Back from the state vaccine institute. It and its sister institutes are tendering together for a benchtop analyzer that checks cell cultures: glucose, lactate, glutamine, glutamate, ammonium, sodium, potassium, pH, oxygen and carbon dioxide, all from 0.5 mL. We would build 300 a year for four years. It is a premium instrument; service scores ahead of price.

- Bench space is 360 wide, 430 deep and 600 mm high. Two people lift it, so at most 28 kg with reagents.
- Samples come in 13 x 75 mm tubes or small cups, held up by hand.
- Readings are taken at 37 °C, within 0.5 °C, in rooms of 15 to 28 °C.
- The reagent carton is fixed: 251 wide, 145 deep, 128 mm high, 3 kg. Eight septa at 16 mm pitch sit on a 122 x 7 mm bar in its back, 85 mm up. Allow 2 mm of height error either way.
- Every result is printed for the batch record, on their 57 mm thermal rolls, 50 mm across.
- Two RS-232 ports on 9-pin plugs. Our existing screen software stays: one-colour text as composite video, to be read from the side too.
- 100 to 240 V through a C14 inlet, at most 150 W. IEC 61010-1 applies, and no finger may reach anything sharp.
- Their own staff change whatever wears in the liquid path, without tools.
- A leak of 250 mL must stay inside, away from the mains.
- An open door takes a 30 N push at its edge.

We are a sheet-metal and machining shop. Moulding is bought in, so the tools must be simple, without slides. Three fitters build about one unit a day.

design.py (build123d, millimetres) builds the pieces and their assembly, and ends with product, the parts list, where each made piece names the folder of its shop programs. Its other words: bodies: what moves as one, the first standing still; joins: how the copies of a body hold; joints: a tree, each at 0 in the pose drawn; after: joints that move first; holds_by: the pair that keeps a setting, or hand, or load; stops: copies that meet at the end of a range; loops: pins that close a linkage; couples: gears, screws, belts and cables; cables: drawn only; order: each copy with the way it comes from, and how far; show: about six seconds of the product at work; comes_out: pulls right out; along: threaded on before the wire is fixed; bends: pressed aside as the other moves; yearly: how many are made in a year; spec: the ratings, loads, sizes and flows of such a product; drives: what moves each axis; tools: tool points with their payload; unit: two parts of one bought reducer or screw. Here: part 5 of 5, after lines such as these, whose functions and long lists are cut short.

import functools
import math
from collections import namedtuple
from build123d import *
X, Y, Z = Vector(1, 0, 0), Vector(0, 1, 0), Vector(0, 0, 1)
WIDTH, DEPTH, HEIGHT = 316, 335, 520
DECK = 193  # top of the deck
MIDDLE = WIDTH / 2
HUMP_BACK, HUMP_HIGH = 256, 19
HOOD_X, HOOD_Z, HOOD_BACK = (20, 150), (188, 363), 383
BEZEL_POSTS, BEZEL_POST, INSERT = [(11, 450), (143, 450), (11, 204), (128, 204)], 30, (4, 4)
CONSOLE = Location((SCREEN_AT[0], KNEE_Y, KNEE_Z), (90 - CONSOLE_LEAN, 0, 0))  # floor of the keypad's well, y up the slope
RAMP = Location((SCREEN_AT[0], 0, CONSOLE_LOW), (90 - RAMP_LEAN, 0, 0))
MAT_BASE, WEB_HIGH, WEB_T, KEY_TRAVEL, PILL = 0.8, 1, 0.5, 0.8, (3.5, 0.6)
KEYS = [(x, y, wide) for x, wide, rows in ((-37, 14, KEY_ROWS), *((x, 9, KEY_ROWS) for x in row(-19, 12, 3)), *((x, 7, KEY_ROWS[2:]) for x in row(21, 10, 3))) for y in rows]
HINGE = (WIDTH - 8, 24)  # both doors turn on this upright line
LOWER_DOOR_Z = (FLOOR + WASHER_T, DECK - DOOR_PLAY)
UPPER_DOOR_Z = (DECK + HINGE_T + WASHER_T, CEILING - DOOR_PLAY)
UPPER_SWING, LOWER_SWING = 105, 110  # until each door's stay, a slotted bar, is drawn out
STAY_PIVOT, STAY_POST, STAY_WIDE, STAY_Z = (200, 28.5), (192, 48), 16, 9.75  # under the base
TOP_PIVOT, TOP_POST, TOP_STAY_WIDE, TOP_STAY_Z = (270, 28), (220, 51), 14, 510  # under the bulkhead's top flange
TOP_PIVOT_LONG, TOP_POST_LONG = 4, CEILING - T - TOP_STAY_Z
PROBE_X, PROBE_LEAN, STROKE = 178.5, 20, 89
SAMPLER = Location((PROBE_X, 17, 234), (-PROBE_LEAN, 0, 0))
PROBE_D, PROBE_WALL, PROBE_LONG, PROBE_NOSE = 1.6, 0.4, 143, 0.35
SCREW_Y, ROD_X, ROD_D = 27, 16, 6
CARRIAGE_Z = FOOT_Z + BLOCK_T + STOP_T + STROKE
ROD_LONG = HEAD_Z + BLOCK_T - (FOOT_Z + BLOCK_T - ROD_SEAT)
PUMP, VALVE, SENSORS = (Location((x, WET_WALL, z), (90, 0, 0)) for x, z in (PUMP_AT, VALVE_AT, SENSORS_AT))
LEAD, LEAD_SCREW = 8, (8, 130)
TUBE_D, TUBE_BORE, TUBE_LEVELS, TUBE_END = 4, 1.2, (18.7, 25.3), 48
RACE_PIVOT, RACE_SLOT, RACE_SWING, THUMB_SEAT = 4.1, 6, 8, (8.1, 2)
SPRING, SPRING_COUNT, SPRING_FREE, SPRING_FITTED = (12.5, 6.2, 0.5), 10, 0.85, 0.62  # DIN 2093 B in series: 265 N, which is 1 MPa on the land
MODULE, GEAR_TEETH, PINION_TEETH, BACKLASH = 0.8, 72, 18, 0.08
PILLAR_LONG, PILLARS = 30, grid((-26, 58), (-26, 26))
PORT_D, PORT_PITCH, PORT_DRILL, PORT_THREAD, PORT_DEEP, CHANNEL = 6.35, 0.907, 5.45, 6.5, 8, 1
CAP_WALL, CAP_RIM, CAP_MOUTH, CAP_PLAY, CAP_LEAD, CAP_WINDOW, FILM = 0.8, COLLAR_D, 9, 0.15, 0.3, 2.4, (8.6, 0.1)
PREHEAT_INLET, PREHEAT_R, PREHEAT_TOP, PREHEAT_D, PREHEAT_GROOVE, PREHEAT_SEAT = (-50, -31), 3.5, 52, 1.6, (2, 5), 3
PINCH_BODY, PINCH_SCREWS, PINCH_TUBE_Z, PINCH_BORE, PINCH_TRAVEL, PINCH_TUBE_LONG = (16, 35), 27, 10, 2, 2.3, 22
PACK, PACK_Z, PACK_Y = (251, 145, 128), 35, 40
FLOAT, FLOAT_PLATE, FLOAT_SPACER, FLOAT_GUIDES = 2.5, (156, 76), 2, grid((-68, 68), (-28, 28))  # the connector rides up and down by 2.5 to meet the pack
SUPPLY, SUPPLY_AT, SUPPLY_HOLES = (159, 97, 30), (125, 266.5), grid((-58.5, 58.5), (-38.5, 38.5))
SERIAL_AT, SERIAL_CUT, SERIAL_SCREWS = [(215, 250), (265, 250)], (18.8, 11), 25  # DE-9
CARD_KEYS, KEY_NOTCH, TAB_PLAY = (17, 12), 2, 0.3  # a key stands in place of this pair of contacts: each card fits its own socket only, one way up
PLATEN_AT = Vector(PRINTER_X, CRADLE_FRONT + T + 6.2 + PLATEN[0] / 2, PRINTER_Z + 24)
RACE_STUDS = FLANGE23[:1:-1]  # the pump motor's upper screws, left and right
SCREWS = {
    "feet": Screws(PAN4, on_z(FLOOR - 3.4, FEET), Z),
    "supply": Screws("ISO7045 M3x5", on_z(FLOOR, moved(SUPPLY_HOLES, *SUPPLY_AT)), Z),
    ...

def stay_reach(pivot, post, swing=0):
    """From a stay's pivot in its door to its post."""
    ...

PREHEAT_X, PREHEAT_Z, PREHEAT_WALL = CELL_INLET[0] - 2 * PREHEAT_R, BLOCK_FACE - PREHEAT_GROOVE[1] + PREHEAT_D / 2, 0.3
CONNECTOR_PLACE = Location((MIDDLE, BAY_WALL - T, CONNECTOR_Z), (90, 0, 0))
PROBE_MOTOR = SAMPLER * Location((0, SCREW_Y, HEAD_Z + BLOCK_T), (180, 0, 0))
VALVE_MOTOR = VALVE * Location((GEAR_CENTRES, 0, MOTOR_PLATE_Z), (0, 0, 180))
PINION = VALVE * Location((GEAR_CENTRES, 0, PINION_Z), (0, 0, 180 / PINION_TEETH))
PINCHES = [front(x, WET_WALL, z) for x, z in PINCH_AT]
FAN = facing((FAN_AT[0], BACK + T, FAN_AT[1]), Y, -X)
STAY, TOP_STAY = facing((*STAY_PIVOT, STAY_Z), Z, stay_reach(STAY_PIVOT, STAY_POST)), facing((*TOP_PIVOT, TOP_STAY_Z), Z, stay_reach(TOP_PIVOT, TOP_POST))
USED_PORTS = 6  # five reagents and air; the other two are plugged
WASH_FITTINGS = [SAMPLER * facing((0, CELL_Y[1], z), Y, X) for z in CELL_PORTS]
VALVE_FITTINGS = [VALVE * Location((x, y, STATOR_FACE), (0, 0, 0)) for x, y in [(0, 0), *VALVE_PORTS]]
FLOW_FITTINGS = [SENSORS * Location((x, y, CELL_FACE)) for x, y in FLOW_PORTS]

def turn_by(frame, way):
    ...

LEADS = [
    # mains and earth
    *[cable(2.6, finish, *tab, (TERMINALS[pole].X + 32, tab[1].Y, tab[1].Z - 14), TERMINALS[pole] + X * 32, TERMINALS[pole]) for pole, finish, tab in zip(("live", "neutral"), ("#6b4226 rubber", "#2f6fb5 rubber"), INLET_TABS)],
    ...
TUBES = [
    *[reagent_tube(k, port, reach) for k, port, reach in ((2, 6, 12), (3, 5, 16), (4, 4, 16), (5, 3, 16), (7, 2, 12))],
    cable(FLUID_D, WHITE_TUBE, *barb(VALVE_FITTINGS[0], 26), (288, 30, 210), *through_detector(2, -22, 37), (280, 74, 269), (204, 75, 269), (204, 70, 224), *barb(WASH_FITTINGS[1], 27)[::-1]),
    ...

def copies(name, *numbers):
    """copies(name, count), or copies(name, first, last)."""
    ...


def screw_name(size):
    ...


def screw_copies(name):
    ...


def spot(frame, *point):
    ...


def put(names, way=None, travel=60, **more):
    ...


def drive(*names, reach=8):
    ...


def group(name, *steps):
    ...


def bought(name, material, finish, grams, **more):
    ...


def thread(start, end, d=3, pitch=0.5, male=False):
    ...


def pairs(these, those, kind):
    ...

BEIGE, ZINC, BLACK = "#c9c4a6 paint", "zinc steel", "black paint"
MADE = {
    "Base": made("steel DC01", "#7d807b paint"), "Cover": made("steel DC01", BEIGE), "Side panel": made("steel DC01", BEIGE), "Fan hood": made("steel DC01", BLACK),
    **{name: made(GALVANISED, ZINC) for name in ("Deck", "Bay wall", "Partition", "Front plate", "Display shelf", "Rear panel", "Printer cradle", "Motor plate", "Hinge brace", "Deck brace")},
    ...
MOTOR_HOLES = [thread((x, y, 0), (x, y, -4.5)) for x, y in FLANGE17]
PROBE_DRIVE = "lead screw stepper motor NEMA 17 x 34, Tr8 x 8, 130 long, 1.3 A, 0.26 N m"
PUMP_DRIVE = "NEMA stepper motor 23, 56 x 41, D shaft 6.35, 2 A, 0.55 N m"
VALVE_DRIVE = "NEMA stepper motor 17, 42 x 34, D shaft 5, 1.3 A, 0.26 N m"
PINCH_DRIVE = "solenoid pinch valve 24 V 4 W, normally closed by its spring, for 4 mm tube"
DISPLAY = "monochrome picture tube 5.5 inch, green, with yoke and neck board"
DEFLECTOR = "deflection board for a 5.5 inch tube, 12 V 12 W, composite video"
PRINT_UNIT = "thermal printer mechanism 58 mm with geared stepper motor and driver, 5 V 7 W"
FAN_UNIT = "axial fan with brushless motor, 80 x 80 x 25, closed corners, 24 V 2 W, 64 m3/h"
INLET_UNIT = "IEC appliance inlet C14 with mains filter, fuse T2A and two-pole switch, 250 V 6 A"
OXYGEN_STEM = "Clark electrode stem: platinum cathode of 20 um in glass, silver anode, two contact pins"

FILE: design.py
CO2_STEM = "Severinghaus electrode stem: pH glass, silver chloride reference, two contact pins"
INNER_STEM = "inner reference stem for an ion-selective membrane: chlorided silver sleeve on glass, contact pin"
ENZYMES = {"Glucose": "glucose oxidase", "Lactate": "lactate oxidase", "Glutamine": "glutaminase and glutamate oxidase", "Glutamate": "glutamate oxidase"}
IONOPHORES = {"Potassium": "valinomycin", "Ammonium": "nonactin"}  # nonactin answers potassium too, which the potassium channel's reading corrects
THRUST_UNIT = "thrust ball bearing F6-14M, 6 x 14 x 5"
PORT_MALE = [thread((0, 0, 0), (0, 0, -6), PORT_D, PORT_PITCH, True)]
BOUGHT = {
    **{screw_name(s.size): {"bought": s.size, "finish": "stainless steel 304"} for s in SCREWS.values()},
    **{name: {"bought": size, "finish": "stainless steel 304"} for name, size in {
        "End pin": "ISO2338 4x8", "Middle pin": "ISO2338 4x14", "Roller pin": "ISO2338 3x20", "Drive pin": "ISO2338 2.5x6", "Stay washer": "ISO7089 M3", "Cell washer": "ISO7089 M3",
        "Rotor set screw": "ISO4026 M3x5", "Gear set screw": "ISO4026 M3x6", "Pinion set screw": "ISO4026 M3x4", "Thumb nut": "DIN466 M4"}.items()},
    **{name: {"bought": size} for name, size in {
        "Door washer": "NYLON M4", "Door magnet": "MAGNET 10x3", "Pack magnet": "MAGNET 10x3", "Lid magnet": "MAGNET 5x3", "Bumper": "FOOT 10x3", "Recess magnet": "MAGNET 10x5",
        "Probe seal": "ORING 1.6x1", "Electrode seal": "ORING 2.5x1", "Cap seal": "ORING 5.5x1", "Liner peg": "STANDOFF M3x6", "Top stay nut": "CLINCH M3",
        "Analog standoff": "STANDOFF M3x25", "Board standoff": "STANDOFF M3x8", "Stay pivot": "STANDOFF M3x8", "Stay post": "STANDOFF M3x4", "Tray post": "STANDOFF M3x10",
        "Clinch nut": "CLINCH M3", "Earth stud": "STUD M4x12", "Earth nut": "ISO4032 M4", "Bezel insert": "INSERT M3x4"}.items()},
    "Thumb screw M3x6": bought("knurled thumb screw DIN 464, M3 x 6, stainless", "stainless steel 303", "stainless steel 303", 3.6, threads=[thread((0, 0, 0), (0, 0, -6), male=True)]),
    "Thumb screw M3x20": bought("knurled thumb screw DIN 464, M3 x 20, stainless", "stainless steel 303", "stainless steel 303", 4.4, threads=[thread((0, 0, 0), (0, 0, -20), male=True)]),
    "Knurled screw M3x30": bought("knurled screw M3 x 30, head 8 x 4, stainless, turned to order", "stainless steel 303", "stainless steel 303", 3.2, threads=[thread((0, 0, 0), (0, 0, -30), male=True)]),
    "Probe motor caps": bought(PROBE_DRIVE, "die-cast aluminium", "aluminium", 54, threads=MOTOR_HOLES),
    "Probe motor stator": bought(PROBE_DRIVE, "laminated steel", BLACK, 160),
    "Lead screw": bought(PROBE_DRIVE, "stainless steel 304", "rolled steel", 46),
    "Lead nut": bought(PROBE_DRIVE, "brass", "brass", 12),
    "Pump motor caps": bought(PUMP_DRIVE, "die-cast aluminium", "aluminium", 106),
    "Pump motor stator": bought(PUMP_DRIVE, "laminated steel", BLACK, 338),
    "Pump motor shaft": bought(PUMP_DRIVE, "stainless steel 303", "ground steel", 6),
    "Valve motor caps": bought(VALVE_DRIVE, "die-cast aluminium", "aluminium", 53, threads=MOTOR_HOLES),
    "Valve motor stator": bought(VALVE_DRIVE, "laminated steel", BLACK, 163),
    "Valve motor shaft": bought(VALVE_DRIVE, "stainless steel 303", "ground steel", 4),
    "Pinch valve": bought(PINCH_DRIVE, "steel", "black plastic", 55), "Pinch plunger": bought(PINCH_DRIVE, "stainless steel 430", "ground steel", 3),
    "Pinch tube": bought("silicone tube 2 x 4", "silicone", "white rubber", 0.3, tube=TUBE_D),
    "Septum": bought("pre-slit silicone septum 5 x 1.5, 40 Shore A", "silicone", "white rubber", 0.1),
    "Flag pin": bought("grooved pin ISO 8740, 2 x 12", "stainless steel 303", "stainless steel 303", 0.3),
    "Pump tube": bought("peristaltic pump tube 1.2 x 4 with nipples in its ends, collars 135 apart", "silicone", "#e8dfb8 rubber", 2.3, tube=TUBE_D),
    "Slinger": bought("rubber washer 6.15 x 20 x 2", "rubber EPDM", "black rubber", 0.7),
    "Guide rod": bought(f"hardened and ground stainless shaft 6 x {ROD_LONG}", "stainless steel 420", "ground steel", 28),
    "Rod bush": bought("plain polymer bush 6 x 8 x 16", "acetal", "#d9c45a plastic", 0.5),
    "Valve bush": bought("plain polymer bush 6 x 8 x 8", "acetal", "#d9c45a plastic", 0.3),
    "Stop washer": bought("rubber washer 5.8 x 10 x 2", "rubber NBR", "black rubber", 0.1),
    "Stop buffer": bought("rubber sleeve 5.8 x 9.5 x 8", "rubber NBR", "black rubber", 0.4),
    "Thrust bearing seat": bought(THRUST_UNIT, "stainless steel 420", "ground steel", 2.3), "Thrust bearing race": bought(THRUST_UNIT, "stainless steel 420", "ground steel", 1.3),
    "Valve spring": bought("disc spring DIN 2093 B, 12.5 x 6.2 x 0.5, 293 N", "stainless spring steel 301", "stainless steel 304", 0.36, flexible=True),
    "Spring washer": bought("large washer ISO7093 M6, 18 x 1.6, stainless", "stainless steel 304", "stainless steel 304", 2.8),
    **{name: bought("large washer ISO7093 M3, 9 x 0.8, stainless", "stainless steel 304", "stainless steel 304", 0.35) for name in ("Stator washer", "Top stay washer", "Float washer")},
    **{name: bought(f"stainless spacer 3.2 x 6 x {long:g}", "stainless steel 303", "stainless steel 303", round(0.16 * long, 2))
       for name, long in (("Top stay pivot", TOP_PIVOT_LONG), ("Top stay post", TOP_POST_LONG), ("Float spacer", FLOAT_SPACER))},
    "Probe magnet": bought("countersunk ring magnet 8 x 3 x 4, magnetised along, neodymium N42", "neodymium magnet", "nickel", 1.25),
    "Drain elbow": bought("flush drain elbow for an 8 mm hole, for tube of 4 mm bore", "PVC", "white plastic", 1),
    "Key pill": bought(f"conductive carbon pill {PILL[0]} x {PILL[1]}", "silicone", "black rubber", 0.01),
    "Pillar": bought("hexagon standoff M3 x 30, female-female, brass", "brass", "brass", 5, threads=[thread((0, 0, 0), (0, 0, 8)), thread((0, 0, PILLAR_LONG), (0, 0, PILLAR_LONG - 8))]),
    "Bezel post": bought("hexagon standoff M3 x 30, male-female, brass", "brass", "brass", 6, threads=[thread((0, 0, 0), (0, 0, -5), male=True), thread((0, 0, BEZEL_POST), (0, 0, BEZEL_POST - 8))]),
    "Block spacer": bought("nylon spacer 3.2 x 6 x 8", "PA6", "white plastic", 0.2), "Shield spacer": bought("aluminium spacer 3.2 x 6 x 5", "aluminium", "aluminium", 0.3),
    "Tube fitting": bought("barbed fitting 1/4-28 flat bottom, for tube of 1 mm bore", "PP", "white plastic", 0.4, threads=PORT_MALE),
    "Port plug": bought("blanking plug 1/4-28 flat bottom", "PP", "#2f6fb5 plastic", 0.4, threads=PORT_MALE),
    "Glass pH stem": bought("pH electrode stem 2 mm: lithium pH glass, sealed buffer fill, silver chloride wire, contact pin", "glass", "brass", 0.8),
    "Glass sodium stem": bought("sodium electrode stem 2 mm: NAS 11-18 sodium-selective glass, sealed NaCl fill, silver chloride wire, contact pin", "glass", "brass", 0.8),
    "Inner stem": bought(INNER_STEM, "glass", "brass", 0.8), "Inner electrode": bought(INNER_STEM, "silver", "silver", 0.25),
    "Platinum stem": bought("platinum disc electrode stem 2 mm: platinum wire sealed in glass, contact pin", "glass", "brass", 0.8),
    "Reference stem": bought("reference electrode stem 2 mm: sintered silver / silver chloride pellet, contact pin", "glass", "brass", 0.8),
    **{f"{ion} membrane": bought(f"{ion.lower()}-selective membrane {FILM[0]}, {carrier} in plasticised PVC, on a polypropylene carrier ring", "PP", "clear", 0.005) for ion, carrier in IONOPHORES.items()},
    **{f"{ion} electrolyte": bought(f"{ion.lower()} chloride electrolyte gel, 0.01 M", "gel", "clear", 0.07) for ion in IONOPHORES},
    "Oxygen stem": bought(OXYGEN_STEM, "glass", "brass", 0.8), "Oxygen inner electrode": bought(OXYGEN_STEM, "silver", "silver", 0.25),
    "CO2 stem": bought(CO2_STEM, "glass", "brass", 0.8), "CO2 inner electrode": bought(CO2_STEM, "silver", "silver", 0.25),
    "Oxygen electrolyte": bought("potassium chloride electrolyte gel", "gel", "clear", 0.05), "CO2 electrolyte": bought("bicarbonate electrolyte gel", "gel", "clear", 0.05),
    "Gas membrane": bought(f"gas membrane {FILM[0]}, polypropylene film of 20 um on a carrier ring", "PP", "white plastic", 0.005),
    **{f"{name} membrane": bought(f"enzyme membrane {FILM[0]}, {enzyme} between two films, on a polypropylene carrier ring", "PP", "#e8dfb8 plastic", 0.005) for name, enzyme in ENZYMES.items()},
    "Heater cartridge": bought("cartridge heater 6 x 30, 12 V 15 W", "stainless steel 304", "stainless steel 304", 5),
    "Block sensor": bought("Pt100 temperature sensor 3 x 28", "stainless steel 304", "stainless steel 304", 1.5),
    "Thermal cut-out": bought("bimetal thermal cut-out 45 C, TO-220, opens when hot, 2 A", "PBT", "black plastic", 2),
    "Air detector": bought("optical air-in-line sensor for 2.4 mm tube, 5 V, JST PH-3 socket at its back", "ABS", "black plastic", 4),
    "Home switch": bought("slotted optical switch, 5 mm gap, 5 V, JST PH-3 socket at its back", "PC", "black plastic", 1.2), "Reed switch": bought("reed switch sensor, screw mount", "PA6", "black plastic", 2),
    "Picture tube": bought(DISPLAY, "glass", "#3a3f3c plastic", 900), "Tube band": bought(DISPLAY, "steel", ZINC, 48),
    "Yoke": bought(DISPLAY, "copper", "copper", 160), "Neck board": bought(DISPLAY, "phenolic laminate", "#9a5a28 plastic", 12),
    "Deflection board": bought(DEFLECTOR, "phenolic laminate", "#9a5a28 plastic", 60), "Flyback transformer": bought(DEFLECTOR, "PBT", "black plastic", 110),
    "Deflection capacitors": bought(DEFLECTOR, "aluminium", "#6f9fd8 plastic", 16),
    "Printer": bought(PRINT_UNIT, "PC", "black plastic", 60, threads=[thread((x, 0, 8), (x, 5, 8)) for x in (-24, 24)]), "Platen": bought(PRINT_UNIT, "steel", "dark grey rubber", 7),
    "Paper roll": bought("thermal paper roll 57 x 50", "paper", "white paper", 85, prop=True),
    "Printout": bought("thermal paper 57 wide, the end of the roll", "paper", "#f0d9a4 paper", 0.5, prop=True, flexible=True),
    "Power supply": bought("enclosed power supply 24 V 150 W, 6.5 A, 85 to 264 V, covered terminals", "aluminium", "aluminium", 480, threads=[thread((x, y, 0), (x, y, 4.5)) for x, y in SUPPLY_HOLES]),
    "Mains inlet": bought(INLET_UNIT, "PA6", "black plastic", 70), "Mains switch": bought(INLET_UNIT, "PC", "red plastic", 1.5),
    "Earth terminal": bought("crimp ring terminal M4, 1.5 mm2", "copper", "tin", 1),
    "Toothed washer": bought("toothed lock washer M4, DIN 6797", "spring steel", ZINC, 0.1), "Hood washer": bought("toothed lock washer M3, DIN 6797", "spring steel", ZINC, 0.05),
    "Jack post": bought("D-sub jack post 4-40 with M3 stud", "brass", "nickel", 0.9, threads=[thread((0, 0, 0), (0, 0, -5), male=True)]),
    "Serial port": bought("D-sub DE-9 panel plug with M3 clinch nuts", "steel", ZINC, 7, threads=[thread((x, 0, 0), (x, 0, -4)) for x in (-SERIAL_SCREWS / 2, SERIAL_SCREWS / 2)]),
    "Fan frame": bought(FAN_UNIT, "PBT-GF30", "black plastic", 45), "Fan rotor": bought(FAN_UNIT, "PBT-GF30", "dark grey plastic", 30),
    "Filter mat": bought("open-cell air filter mat 127 x 172 x 20", "foam", "black foam", 12),
    "Reagent pack": bought("reagent pack: carton with five reagent pouches, one of 2 M KCl and a waste bag behind a bar of septa", "card", "white paper", 3000),
    "Card guide": bought("snap-in card guide 76 mm for 1.6 mm boards", "PA6", "white plastic", 3),
    **{name: bought(f"card edge socket 2 x 20, 2.54 pitch, 3 A a contact, key at contact {key + 1}", "PBT-GF30", "black plastic", 8) for name, key in zip(("Card socket", "Driver socket"), CARD_KEYS)},
    "Start key": bought("self-adhesive membrane key 17 x 17", "PET", "#3f9a9c plastic", 0.6), "Cancel key": bought("self-adhesive membrane key 12 x 12", "PET", "#8b8c82 plastic", 0.3),
    "Status lamp": bought("flat-top LED 5 mm, green, 20 mA", "epoxy", "green plastic", 0.2),
    "Foot": bought("rubber foot 20 x 12 with moulded-in washer, screw hole M4, 9 kg", "rubber", "black rubber", 4),
    "Grommet": bought("rubber grommet for a 25 mm hole, bore 19", "rubber", "black rubber", 2.3), "Lead grommet": bought("rubber grommet for a 16 mm hole, 16 x 12, 1.5 mm panel", "rubber", "black rubber", 1.38, flexible=True),
    "Switch grommet": bought("rubber grommet for a 12 mm hole, 12 x 8, 1.5 mm panel", "rubber", "black rubber", 0.9, flexible=True),
}

PROBE_UP, SAMPLER_BACK = turn_by(SAMPLER, Z), turn_by(SAMPLER, Y)
RAMP_OUT = turn_by(RAMP, Z)
BODIES = [*copies("Gas electrode", 2), *copies("Ion electrode", 2), *copies("Ionophore electrode", 2), *copies("Enzyme electrode", 4), "Counter electrode-1", "Reference electrode-1"]  # seat by seat
CAPPED = BODIES[:2] + BODIES[4:10]
ELEMENTS = ["Oxygen stem-1", "CO2 stem-1", "Glass pH stem-1", "Glass sodium stem-1", *copies("Inner stem", 2), *copies("Platinum stem", 5), "Reference stem-1"]
SEALS, CAPS, CAP_SEALS = copies("Electrode seal", len(BODIES)), copies("Membrane cap", len(CAPPED)), copies("Cap seal", len(CAPPED))
MEMBRANES, PILLS = [*copies("Gas membrane", 2), *(f"{name} membrane-1" for name in (*IONOPHORES, *ENZYMES))], copies("Key pill", len(KEYS))


def electrode_steps(body, stem):
    """It is built on the bench, and goes into its seat from the front."""
    steps = [put(body), put(stem, -Y, 45)]
    if body.startswith("Gas"):
        gas = stem.split()[0]
        steps = [put(body), put([stem, f"{gas} inner electrode-1"], -Y, 45), put(f"{gas} electrolyte-1", in_place="poured")]
    if body.startswith("Ionophore"):
        k = int(body[-1])
        steps = [put(body), put([stem, f"Inner electrode-{k}"], -Y, 45), put(f"{list(IONOPHORES)[k - 1]} electrolyte-1", in_place="poured")]
    if body in CAPPED:
        k = CAPPED.index(body)
        steps += [put(CAP_SEALS[k], Y, 15), group(f"cap {k + 1}", put(CAPS[k]), put(MEMBRANES[k], Y, 10)), put(f"@cap {k + 1}", Y, 15)]
    return group(body.lower(), *steps), put(f"@{body.lower()}", -Y, 40)


LOWER_DOOR = ["Lower door-1", "Door magnet-2", "Door magnet-4"]
# Set screws, and the screws of the carriage, the pump's disc and the stays, go in with thread-locking compound.
ORDER = [
    put("Base-1"), put(copies("Foot", 4), -Z, 20), *drive("feet"), put(["Earth stud-1", *copies("Tray post", 4)], -Z, 20), put("Stay post-1", Z, 20),
    group("low hinge", put("Hinge plate-1"), put("End pin-1", Z, 15), put("Door washer-1", Z, 15)), put("@low hinge", -Z, 9), *drive("low hinge"),
    group("stay", put("Door stay-1"), put("Stay pivot-1", -Z, 15)), put("@stay", -Z, 9), put("Stay washer-2", -Z, 8), *drive("stay post"),
    *[put(name, Z, 20) for name in ("Earth terminal-1", "Toothed washer-1", "Earth nut-1", "Earth terminal-2", "Earth terminal-3", "Toothed washer-2", "Earth nut-2")],
    put(copies("Bumper", 2), -X, 10), put(copies("Bumper", 3, 4), X, 10), put("Power supply-1", Z, 200), *drive("supply"),

    group("connector", put("Connector plate-1"), put("Pack connector-1", -Y), put(copies("Needle", 8), -Y, 30), put("Needle guard-1", -Y), *drive("connector"), put(copies("Tube fitting", 8), Z, 20)),
    group("bay wall", put("Bay wall-1"), put("@connector", -Y), put(copies("Float spacer", 4), -Y, 10), put(copies("Float washer", 4), -Y, 10), *drive("float"),
          put("Reed switch-2", -Y), *drive("pack switch"), put(copies("Switch grommet", 2), -Y, 20)),
    put("Drip tray-1", Z, 200), put("@bay wall", Z, 200), *drive("bay wall foot"),
    group("deck", put("Deck-1"), put("Drain elbow-1", -Z, 20), put("Reagent shelf-1", -Z), *drive("pack shelf"), put("Grommet-1", Z, 20),
          put(["Reed switch-3", "Switch grommet-3"], -Y, 20), *drive("lower door switch")),
    put("@deck", path=[[0, -26, 0], [0, 0, 200]]), *drive("deck", "bay wall top"),
    group("pack", put("Reagent pack-1"), put("Pack magnet-1", Y, 10)), put("@pack", -Y, 200),
    group("lower door", put("Lower door-1"), put(["Door magnet-2", "Door magnet-4"], Y, 15)), put("@lower door", path=[[0, 0, 7], [0, -60, 0]]),
    put("Stay washer-1", Z, 10), *drive("stay pivot"),
    group("middle hinge", put("Hinge plate-2"), put("Middle pin-1", Z, 20)), put("@middle hinge", Z, 20), put("Deck brace-1", Z, 20), *drive("middle hinge"), put("Door washer-2", Z, 15), put("Leak pan-1", Z, 30),
    group("sampler", put("Sampler plate-1"), put(copies("Clinch nut", 2), SAMPLER_BACK, 10), put("Home switch-1", -SAMPLER_BACK, 20), *drive("probe home"),
          group("slide", put("Foot block-1"), put("Probe seal-1", -PROBE_UP, 10), put("Wash cell-1", -PROBE_UP, 30), put(copies("Cell washer", 2), -PROBE_UP, 10), *drive("wash cell"),
                group("septum", put("Septum holder-1"), put("Septum-1", PROBE_UP, 10)), put("@septum", -PROBE_UP, 15), put(copies("Tube fitting", 9, 10), SAMPLER_BACK, 20),
                put(copies("Guide rod", 2), PROBE_UP, 20), put(copies("Stop washer", 2), PROBE_UP, 140),
                group("carriage", put("Carriage-1"), put([*copies("Rod bush", 2), "Probe magnet-1"], PROBE_UP, 30), put("Lead nut-1", PROBE_UP, 30), *drive("lead nut")),
                put("@carriage", PROBE_UP, 50), put(copies("Stop buffer", 2), PROBE_UP, 30),
                group("probe drive", put("Head block-1"), put(["Probe motor caps-1", "Probe motor stator-1", "Lead screw-1"], PROBE_UP, 150), *drive("probe motor")),
                put("@probe drive", PROBE_UP, 150)),
          put("@slide", -SAMPLER_BACK, 80), *drive("foot block", "head block"),
          group("probe", put("Probe hub-1"), put("Probe-1", PROBE_UP, 150)), put("@probe", PROBE_UP, 200)),
    group("card cage", put("Card cage-1"), put(copies("Board standoff", 4), X, 20),
          group("backplane", put("Backplane-1"), put(["Card socket-1", "Driver socket-1"], -X, 20)), put("@backplane", -X, 130), *drive("backplane"),
          put(copies("Card guide", 2), Z, 20), put(copies("Card guide", 3, 4), -Z, 20)),
    group("partition", put("Partition-1"), put("@card cage", -X), *drive("cage"), put("@sampler", X), *drive("sampler"), put(copies("Grommet", 2, 3), X, 20)),
    put("@partition", Z, 100), *drive("partition"),
    group("selector valve", put("Valve housing-1"), put("Valve bush-1", Y, 20),
          group("valve shaft", put("Valve shaft-1"), put(copies("Drive pin", 2), -Y, 15), put(["Thrust bearing seat-1", "Thrust bearing race-1"], Y, 50),
                *[put(name, Y, 50) for name in (*copies("Valve spring", SPRING_COUNT)[::-1], "Spring washer-1")]),
          put("@valve shaft", -Y, 70), put("Valve disc-1", -Y, 30), put("Valve stator-1", -Y, 30), put(copies("Stator washer", 3), -Y, 10), *drive("stator"),
          put(copies("Tube fitting", 11, 11 + USED_PORTS) + copies("Port plug", 2), -Y, 20)),
    group("valve drive", put("Motor plate-1"), put(copies("Clinch nut", 3, 4), Y, 10), put(["Valve motor caps-1", "Valve motor stator-1", "Valve motor shaft-1"], Y, 40), *drive("valve motor"),
          put("Valve pinion-1", -Y, 30), put("Pinion set screw-1", turn_by(PINION, Y), 15), put("Home switch-2", -Y, 20), *drive("valve home")),
    group("pump rotor", put("Pump rotor-1"), put(copies("Roller pin", 6), -Y, 30), put(copies("Pump roller", 6), -Y, 30), put("Pump disc-1", -Y, 20), *drive("pump disc")),
    group("sensor block", put("Heater block-1"), put("Heater cartridge-1", -Z, 40), put("Heater cartridge-2", Z, 40), put("Block sensor-1", -X, 40), put("Thermal cut-out-1", -X, 20), *drive("cut-out"),
          group("flow cell", put("Flow cell-1"), put("Flow cell lid-1", Y, 20), put("Preheater-1", Y, 20), put(copies("Tube fitting", 12 + USED_PORTS, 13 + USED_PORTS), -Y, 20), put(SEALS, -Y, 15)),
          put("@flow cell", -Y, 30), put("Electrode block-1", -Y, 40), *drive("electrode block"),
          *[step for body, stem in zip(BODIES, ELEMENTS) for step in electrode_steps(body, stem)], put(copies("Electrode nut", 12), -Y, 40)),
    group("wet wall", put("Bulkhead-1"), put(copies("Analog standoff", 4), -Y, 40), put(copies("Lead grommet", 2), -Y, 20),
          group("top stay", put("Top stay-1"), put("Top stay nut-1", -Z, 10)), put("@top stay", -Y, 80), put("Top stay post-1", -Z, 10), put("Top stay washer-2", -Z, 10), *drive("top stay post"),
          put("@selector valve", -Y, 80), *drive("valve housing"),
          group("valve gear", put("Valve gear-1"), put("Flag pin-1", Y, 20)), put("@valve gear", Y, 30), put("Gear set screw-1", Z, 15),
          put(copies("Pillar", 4), Y, 20), *drive("pillars"), put("@valve drive", Y, 50), *drive("motor plate"),
          put(["Pump motor caps-1", "Pump motor stator-1", "Pump motor shaft-1"], Y, 40), *drive("pump motor", "race studs"), put("Slinger-1", -Y, 30),
          put("@pump rotor", -Y, 60), put("Rotor set screw-1", Z, 30), put("Tube bracket-1", -Y, 60), *drive("tube bracket"), put(copies("Pump tube", 2), in_place="threaded"),
          put("Pump race-1", -Y, 50, turn={"at": spot(PUMP, *RACE_STUDS[0], 0), "axis": [0, -1, 0], "angle": RACE_SWING}), put(copies("Thumb nut", 2), -Y, 20),
          put(["Pinch valve-1", "Pinch plunger-1"], -Y, 100), put(["Pinch valve-2", "Pinch plunger-2"], -Y, 100), *drive("pinch valves"), put(copies("Pinch tube", 2), in_place="threaded"),
          put(copies("Air detector", 3), -Y, 60), *drive("detectors"),
          put("Insulation-1", -Y, 60), put(copies("Block spacer", 4), -Y, 60), put("@sensor block", -Y, 80), *drive("heater block"),
          put("Analog board-1", Y, 30), put(copies("Shield spacer", 4), Y, 20), put("Analog shield-1", Y, 50), *drive("shield")),
    put("@wet wall", Z, 340), *drive("bulkhead foot", "bulkhead side"),
    group("display shelf", put("Display shelf-1"), put(copies("Board standoff", 5, 8), -Z, 20), put("Grommet-4", Z, 20),
          put(["Deflection board-1", "Flyback transformer-1", "Deflection capacitors-1"], Z, 20), *drive("deflection")),
    put("@display shelf", -X, 160), *drive("shelf side"),
    group("front plate", put("Front plate-1"), put(["Picture tube-1", "Tube band-1", "Yoke-1", "Neck board-1"], Y, 50), *drive("tube ears"),
          put("Reed switch-1", -Y, 20), *drive("door switch"), put(["Grommet-5", "Switch grommet-4"], -Y, 20)),
    put("@front plate", -Y, 200), *drive("front foot", "front side", "front shelf"),
    group("bezel", put("Bezel-1"), put(copies("Bezel insert", 4), Y, 40), put(copies("Bezel post", 4), Y, 40), put("Screen surround-1", -Y, 40), put("Screen window-1", Y, 30), put("Keypad board-1", -Y, 50),
          group("key mat", put("Key mat-1"), put(PILLS, -turn_by(CONSOLE, Z), 5)), put("@key mat", -Y, 50), put("Keypad overlay-1", -Y, 50),
          put("Status lamp-1", Y, 20), put("Status window-1", -Y, 50), put(["Start key-1", "Cancel key-1"], RAMP_OUT, 30)),
    put("@bezel", -Y, 60), *drive("bezel", reach=300),
    group("rear panel", put("Rear panel-1"), group("printer", put("Printer cradle-1"), put("Lead grommet-4", X, 20), put(["Printer-1", "Platen-1"], Z, 40), *drive("printer")), put("@printer", -Y, 20), *drive("cradle"),
          put(["Mains inlet-1", "Mains switch-1"], Y), *drive("inlet"), put(copies("Serial port", 2), -Y, 20), put(copies("Jack post", 4), Y, 15),
          put("Earth stud-2", Y, 20), *[put(name, -Y, 20) for name in ("Earth terminal-4", "Toothed washer-3", "Earth nut-3")],
          put(["Fan frame-1", "Fan rotor-1"], Y, 20), *drive("fan"), put("Lead grommet-3", Y, 20)),
    put("@rear panel", Y, 160), *drive("rear foot", "rear deck", "rear partition"),
    group("fan hood", put("Fan hood-1"), put("Filter mat-1", -Y)), put("@fan hood", Y), put(copies("Hood washer", 2), Y, 10), *drive("hood foot", "hood top"),
    put(["Processor card-1", "Driver card-1"], -X, 150), put("Card retainer-1", -X, 30), *drive("retainer"),
    group("recess", put("Recess liner-1"), put(copies("Liner peg", 2), -Y, 10), put("Sampler cover-1", -Y, 40), *drive("shroud"),
          group("cup guide", put("Cup guide-1"), put("Recess magnet-1", Y, 10)), put("@cup guide", -Y), *drive("cup guide")),
    put("@recess", -Y), *drive("liner"),
    put("Hinge brace-1", -Y), group("upper door", put("Upper door-1"), put(["Door magnet-1", "Door magnet-3"], Y, 15)),
    put("@upper door", path=[[0, 0, 7], [0, -60, 0]], turn={"at": [*HINGE, DECK], "axis": [0, 0, 1], "angle": 90}),
    group("top hinge", put("Hinge plate-3"), put("End pin-2", -Z, 15)), put("@top hinge", Z, 20), *drive("top hinge"),
    put("Top stay pivot-1", Z, 10), put("Top stay washer-1", Z, 10), *drive("top stay pivot"),
    put("Side panel-1", X, 40), put(copies("Toothed washer", 4, 6), Y, 10), *drive("panel rear", "panel side"), put("Side grip-2", X, 20), *drive("right grip"),
    put("Cover-1", path=[[0, 0, 22], [-24, 0, 0], [0, 0, 400]]), put(copies("Toothed washer", 7, 11), Y, 10), *drive("cover rear", "cover top"), put("Side grip-1", -X, 20), *drive("grip"),
    *[{**step, "aside": dict.fromkeys(LOWER_DOOR, [WIDTH, -WIDTH / 2, 0])} for step in (put("Toothed washer-12", -Y, 10), *drive("cover front"))],  # with the lower door swung open
    group("paper", put("Paper roll-1"), put("Paper spindle-1", X, 90)), put("@paper", Z, 70),
    group("lid", put("Printer lid-1"), put(copies("Lid magnet", 2), -Z, 10)), put("@lid", Z, 20), put("Printout-1", in_place="threaded"),
]

product = {
    "name": "Benchtop cell culture analyzer",
    "yearly": 300,
    "pieces": {**{name: {"folder": name.lower().replace(" ", "_"), **entry} for name, entry in MADE.items()}, **BOUGHT},
    "bodies": {
        "frame": ["Base-1"],
        "carriage": ["Carriage-1", *copies("Rod bush", 2), "Lead nut-1", *screw_copies("lead nut"), "Probe magnet-1", "Probe hub-1", "Probe-1"],
        "lead screw": ["Lead screw-1"],
        # Each roller turns freely on its pin, and the paper roll on its spindle
        "pump rotor": ["Pump rotor-1", "Pump motor shaft-1", "Slinger-1", "Pump disc-1", *copies("Roller pin", 6), *copies("Pump roller", 6), "Rotor set screw-1", *screw_copies("pump disc")],
        "valve rotor": ["Valve shaft-1", "Thrust bearing race-1", *copies("Drive pin", 2), "Valve disc-1", "Valve gear-1", "Gear set screw-1", "Flag pin-1"],
        "valve pinion": ["Valve pinion-1", "Valve motor shaft-1", "Pinion set screw-1"],
        "drain plunger": ["Pinch plunger-1"], "reference plunger": ["Pinch plunger-2"],
        "platen": ["Platen-1"], "fan rotor": ["Fan rotor-1"],
        "upper door": ["Upper door-1", "Door magnet-1", "Door magnet-3"], "lower door": LOWER_DOOR, "reagent pack": ["Reagent pack-1", "Pack magnet-1"],
        "door stay": ["Door stay-1", "Stay pivot-1", "Stay washer-1", *screw_copies("stay pivot")],
        "top stay": ["Top stay-1", "Top stay nut-1", "Top stay pivot-1", "Top stay washer-1", *screw_copies("top stay pivot")],
        "connector": ["Connector plate-1", "Pack connector-1", "Needle guard-1", *copies("Needle", 8), *copies("Tube fitting", 8), *screw_copies("connector")],
    },
    "joins": [
        *pairs(["Screen surround-1", "Keypad board-1", "Keypad overlay-1", "Status window-1", "Status lamp-1", "Start key-1", "Cancel key-1"], "Bezel-1", "glue"),
        ["Screen window-1", "Screen surround-1", "glue"], ["Flow cell lid-1", "Flow cell-1", "glue"], ["Preheater-1", "Flow cell lid-1", "glue"],
        ["Probe-1", "Probe hub-1", "glue"], ["Probe magnet-1", "Carriage-1", "glue"], ["Probe hub-1", "Probe magnet-1", "magnet"],
        *pairs(["Leak pan-1", "Drain elbow-1"], "Deck-1", "glue"), ["Leak pan-1", "Bulkhead-1", "glue"], *(["Key mat-1", name, "overmould"] for name in PILLS),
        *pairs(copies("Lid magnet", 2), "Printer lid-1", "glue"), *pairs(copies("Lid magnet", 2), "Cover-1", "magnet"),
        *pairs(["End pin-1", "Middle pin-1", "End pin-2"], copies("Hinge plate", 3), "weld"),
        *pairs(copies("Door magnet", 4), ["Upper door-1", "Lower door-1"], "glue"), *pairs(copies("Bumper", 4), "Base-1", "glue"), ["Pack magnet-1", "Reagent pack-1", "glue"],
        *pairs(copies("Bezel insert", 4), "Bezel-1", "press"),  # they are pressed in hot
        # Studs, standoffs and nuts in sheet are self-clinching; their flush heads and undercuts are left off
        *pairs(copies("Earth stud", 2), ["Base-1", "Rear panel-1"], "press"), *pairs(["Stay post-1", *copies("Tray post", 4)], "Base-1", "press"), ["Stay pivot-1", "Door stay-1", "press"],
        ["Drip tray-1", "Base-1", "rests"], ["Printer lid-1", "Cover-1", "rests"], ["Paper spindle-1", "Printer cradle-1", "rests"],
        *pairs(copies("Needle", 8), "Pack connector-1", "glue"),
        *pairs(copies("Rod bush", 2), "Carriage-1", "press"), *pairs(copies("Stop washer", 2) + copies("Stop buffer", 2), copies("Guide rod", 2), "press"),
        ["Slinger-1", "Pump motor shaft-1", "press"], *pairs(copies("Roller pin", 6), "Pump rotor-1", "press"),
        *pairs(copies("Pump tube", 2), "Tube bracket-1", "press"),  # their own pull holds their collars against it
        ["Valve bush-1", "Valve housing-1", "press"], *pairs(copies("Drive pin", 2), "Valve shaft-1", "press"), ["Flag pin-1", "Valve gear-1", "press"],
        *pairs(copies("Pinch tube", 2), copies("Pinch valve", 2), "press"),  # they lie in the valves, held by the tubes pushed into their ends
        *pairs([*copies("Heater cartridge", 2), "Block sensor-1"], "Heater block-1", "glue"), *pairs(ELEMENTS, BODIES, "glue"),
        *pairs(CAPS, CAP_SEALS, "press"), *pairs(MEMBRANES, CAPS, "weld"),  # the membranes are heat-sealed to the caps
        *pairs(copies("Analog standoff", 4), "Bulkhead-1", "press"), *pairs(copies("Board standoff", 4), "Card cage-1", "press"), *pairs(copies("Card guide", 4), "Card cage-1", "snap"),
        *pairs(copies("Board standoff", 5, 8), "Display shelf-1", "press"), *pairs(["Card socket-1", "Driver socket-1"], "Backplane-1", "solder"),
        *pairs(["Flyback transformer-1", "Deflection capacitors-1"], "Deflection board-1", "solder"), ["Neck board-1", "Picture tube-1", "press"], ["Printout-1", "Paper roll-1", "linked"],
        *pairs(copies("Clinch nut", 2), "Sampler plate-1", "press"), *pairs(copies("Clinch nut", 3, 4), "Motor plate-1", "press"),
        *pairs(copies("Liner peg", 2), "Recess liner-1", "press"), ["Top stay nut-1", "Top stay-1", "press"], ["Recess magnet-1", "Cup guide-1", "press"], ["Recess magnet-1", "Deck-1", "magnet"],
    ],
    "joints": [
        {"name": "probe", "type": "slide", "on": "frame", "moves": "carriage", "at": spot(SAMPLER, 0, SCREW_Y, CARRIAGE_Z), "axis": list(-PROBE_UP), "range": [0, STROKE]},
        {"name": "lead screw", "type": "hinge", "on": "frame", "moves": "lead screw", "at": spot(PROBE_MOTOR), "axis": list(PROBE_UP)},
        {"name": "pump", "type": "hinge", "on": "frame", "moves": "pump rotor", "at": spot(PUMP), "axis": [0, -1, 0]},
        {"name": "selector", "type": "hinge", "on": "frame", "moves": "valve rotor", "at": spot(VALVE), "axis": [0, -1, 0]},
        {"name": "selector motor", "type": "hinge", "on": "frame", "moves": "valve pinion", "at": spot(VALVE_MOTOR), "axis": [0, -1, 0]},
        *[{"name": f"{line} pinch", "type": "slide", "on": "frame", "moves": f"{line} plunger", "at": spot(frame), "axis": [0, 1, 0], "range": [0, PINCH_TRAVEL]} for line, frame in zip(("drain", "reference"), PINCHES)],
        {"name": "paper feed", "type": "hinge", "on": "frame", "moves": "platen", "at": list(PLATEN_AT), "axis": [-1, 0, 0]},
        {"name": "fan", "type": "hinge", "on": "frame", "moves": "fan rotor", "at": spot(FAN), "axis": [0, 1, 0]},
        {"name": "upper door", "type": "hinge", "on": "frame", "moves": "upper door", "at": [*HINGE, UPPER_DOOR_Z[0]], "axis": [0, 0, 1], "range": [0, UPPER_SWING], "holds_by": "hand"},
        {"name": "lower door", "type": "hinge", "on": "frame", "moves": "lower door", "at": [*HINGE, LOWER_DOOR_Z[0]], "axis": [0, 0, 1], "range": [0, LOWER_SWING], "holds_by": "hand"},
        {"name": "stay", "type": "hinge", "on": "lower door", "moves": "door stay", "at": spot(STAY), "axis": [0, 0, 1]},
        {"name": "top stay", "type": "hinge", "on": "upper door", "moves": "top stay", "at": spot(TOP_STAY), "axis": [0, 0, 1]},
        {"name": "pack", "type": "slide", "on": "frame", "moves": "reagent pack", "at": [MIDDLE, PACK_Y, PACK_Z], "axis": [0, -1, 0], "range": [0, 150], "after": {"lower door": LOWER_SWING}, "comes_out": True},
        {"name": "float", "type": "slide", "on": "frame", "moves": "connector", "at": spot(CONNECTOR_PLACE), "axis": [0, 0, 1], "range": [-FLOAT, FLOAT], "after": {"lower door": LOWER_SWING, "pack": 150}, "holds_by": ["Needle guard-1", "Reagent pack-1"]},  # without a pack it lies on its lower stop
    ],
    "stops": [
        {"joint": "probe", "at": 0, "between": ["Carriage-1", "Stop buffer-1"]}, {"joint": "probe", "at": STROKE, "between": ["Carriage-1", "Stop washer-1"]},
        {"joint": "upper door", "at": 0, "between": ["Door magnet-1", "Front plate-1"]}, {"joint": "upper door", "at": UPPER_SWING, "between": ["Top stay-1", "Top stay post-1"]},
        {"joint": "lower door", "at": 0, "between": ["Door magnet-2", "Deck-1"]}, {"joint": "lower door", "at": LOWER_SWING, "between": ["Door stay-1", "Stay post-1"]},
        {"joint": "pack", "at": 0, "between": ["Reagent pack-1", "Pack connector-1"]},
        *[{"joint": "float", "at": end, "between": ["Connector plate-1", "Float spacer-1"]} for end in (-FLOAT, FLOAT)],
    ],
    "loops": [{"between": [body, "frame"], "type": "slot", "at": [*post, z], "axis": [0, 0, 1], "along": list(stay_reach(pivot, post).normalized())}
              for body, pivot, post, z in (("door stay", STAY_PIVOT, STAY_POST, STAY_Z), ("top stay", TOP_PIVOT, TOP_POST, TOP_STAY_Z))],
    "bends": [["Septum-1", "Probe-1"]],  # the probe presses the lips of the slit aside
    "couples": [
        {"follows": "lead screw", "drive": "probe", "ratio": 360 / LEAD, "between": ["Lead screw-1", "Lead nut-1"], "unit": True},
        {"follows": "selector motor", "drive": "selector", "ratio": -GEAR_TEETH / PINION_TEETH, "between": ["Valve pinion-1", "Valve gear-1"]},
    ],
    "drives": [
        {"joint": "probe", "by": ["Probe motor stator-1", "Lead screw-1"], "rated": 20, "peak": 60, "speed": 50},
        {"joint": "pump", "by": ["Pump motor stator-1", "Pump motor shaft-1"], "rated": 0.27, "peak": 0.4, "speed": 720},
        {"joint": "selector", "by": ["Valve motor stator-1", "Valve motor shaft-1"], "rated": 0.3, "peak": 0.8, "speed": 180},
        *[{"joint": f"{line} pinch", "by": [f"Pinch valve-{k}", f"Pinch plunger-{k}"], "rated": 6, "peak": 8, "speed": 50} for k, line in ((1, "drain"), (2, "reference"))],
        {"joint": "paper feed", "by": ["Printer-1", "Platen-1"], "rated": 0.01, "peak": 0.02, "speed": 360},
        {"joint": "fan", "by": ["Fan frame-1", "Fan rotor-1"], "rated": 0.003, "peak": 0.005, "speed": 16800},
    ],
    "tools": [{"on": "Probe-1", "at": spot(SAMPLER), "payload_kg": 0.0005}],
    # Rails: 230 V from the inlet (filter, T2A fuse, two-pole switch) to the supply, earth by its own stud in the base, and on to the supply and a stud in the rear panel;
    #   24 V 6.5 A from the supply to the backplane; there two converters give 12 V 2 A (deflection board) and 5 V 3 A (processor, analog board, printer).
    # Driver card, 24 V: one stepper driver and a four-core lead each for the probe (1.2 A), pump (1.5 A) and selector (1.2 A) motors; one MOSFET with its diode and a pair each
    #   for the two pinch valves (0.17 A) and the fan (0.1 A), behind a fuse of 0.75 A, and the heater (two cartridges of 12 V in series, 1.25 A), behind a fuse of 2 A and the pair of the thermal cut-out.
    # Driver card, inputs on its own 5 V 0.5 A converter: three cores each for the two home switches and the three air detectors, a pair each for the reed switches of both doors and the pack.
    #   The probe does not leave its wash cell while the lower door is open.
    # Backplane: leads to the analog board (I2C; it takes the twelve electrodes' leads, a pair from each gas electrode, and the Pt100, and carries the barometer), keypad, start key, cancel key, lamp,
    #   display, printer and both serial ports.
    # Stop: the cancel key, the watchdog or a failing supply clears a latch on the processor card, and the run line stays low until the processor sets it again. This disables the three stepper drivers,
    #   the pinch valves, which then shut, and the heater. Every output is pulled low, so without its processor the driver card is off. The motors have no brakes or encoders.
    # Liquid: the pump only draws. Pack, selector (five reagents or air), wash cell, probe, preheater, flow cell, pump, waste bag; with the probe out, the sample takes the reagent's place.
    #   The pump's second tube drains the wash cell through one pinch valve; the other lets reference solution through the reference's arm to the junction, before each sample
    #   and with the selector on a plugged port; the arm stands still while the sample is drawn and read. A leak runs from the pan into the drip tray.
    "cables": LEADS + TUBES,
    "order": ORDER,
    "show": [
        {"move": {"upper door": UPPER_SWING, "selector": -45, "reference pinch": PINCH_TRAVEL}, "seconds": 0.8},
        {"move": {"pump": 360}, "seconds": 0.5, "steady": True},
        {"move": {"probe": STROKE, "reference pinch": 0}, "seconds": 1.8},
        {"move": {"pump": 1800, "fan": 1440}, "seconds": 2, "steady": True},
        {"move": {"probe": 0, "selector": 135}, "seconds": 1.8},
        {"move": {"selector": 225, "drain pinch": PINCH_TRAVEL, "paper feed": 180, "lower door": 70}, "seconds": 0.7},
        {"move": {"pump": 2340, "paper feed": 540, "upper door": 0, "lower door": 0}, "seconds": 1},
    ],
    # Mass: an estimate of 22 kg dry, and a reagent pack of 3 kg.
    "spec": {"size": [WIDTH, HOOD_BACK, HEIGHT + HUMP_HIGH], "grams": 25000, "volts": 230, "watts": 150,
             "hot": {**dict.fromkeys(copies("Heater cartridge", 2), 45), **dict.fromkeys(["Preheater-1", *ELEMENTS], 37)},  # the block is held at 37 C
             "flows": [{"of": "water", "bar": 1, "in": spot(VALVE_FITTINGS[0], 0, 0, 8), "out": spot(VALVE_FITTINGS[1], 0, 0, 8), "open": {"selector": 0}, "shut": {"selector": 22.5}, "bore": 0.7},
                       {"of": "water", "bar": 1, "in": spot(SENSORS, PREHEAT_INLET[0] + 2, PREHEAT_INLET[1], PREHEAT_Z), "out": spot(FLOW_FITTINGS[0], 0, 0, 8), "bore": 0.7},
                       {"of": "water", "bar": 1, "in": spot(FLOW_FITTINGS[1], 0, 0, 8), "out": spot(FLOW_FITTINGS[0], 0, 0, 8), "bore": 0.7},
                       {"of": "water", "bar": 0.3, "in": spot(WASH_FITTINGS[1], 0, 0, 8), "out": spot(SAMPLER, 0, 0, PROBE_LONG - 2), "bore": 0.2}]},
}
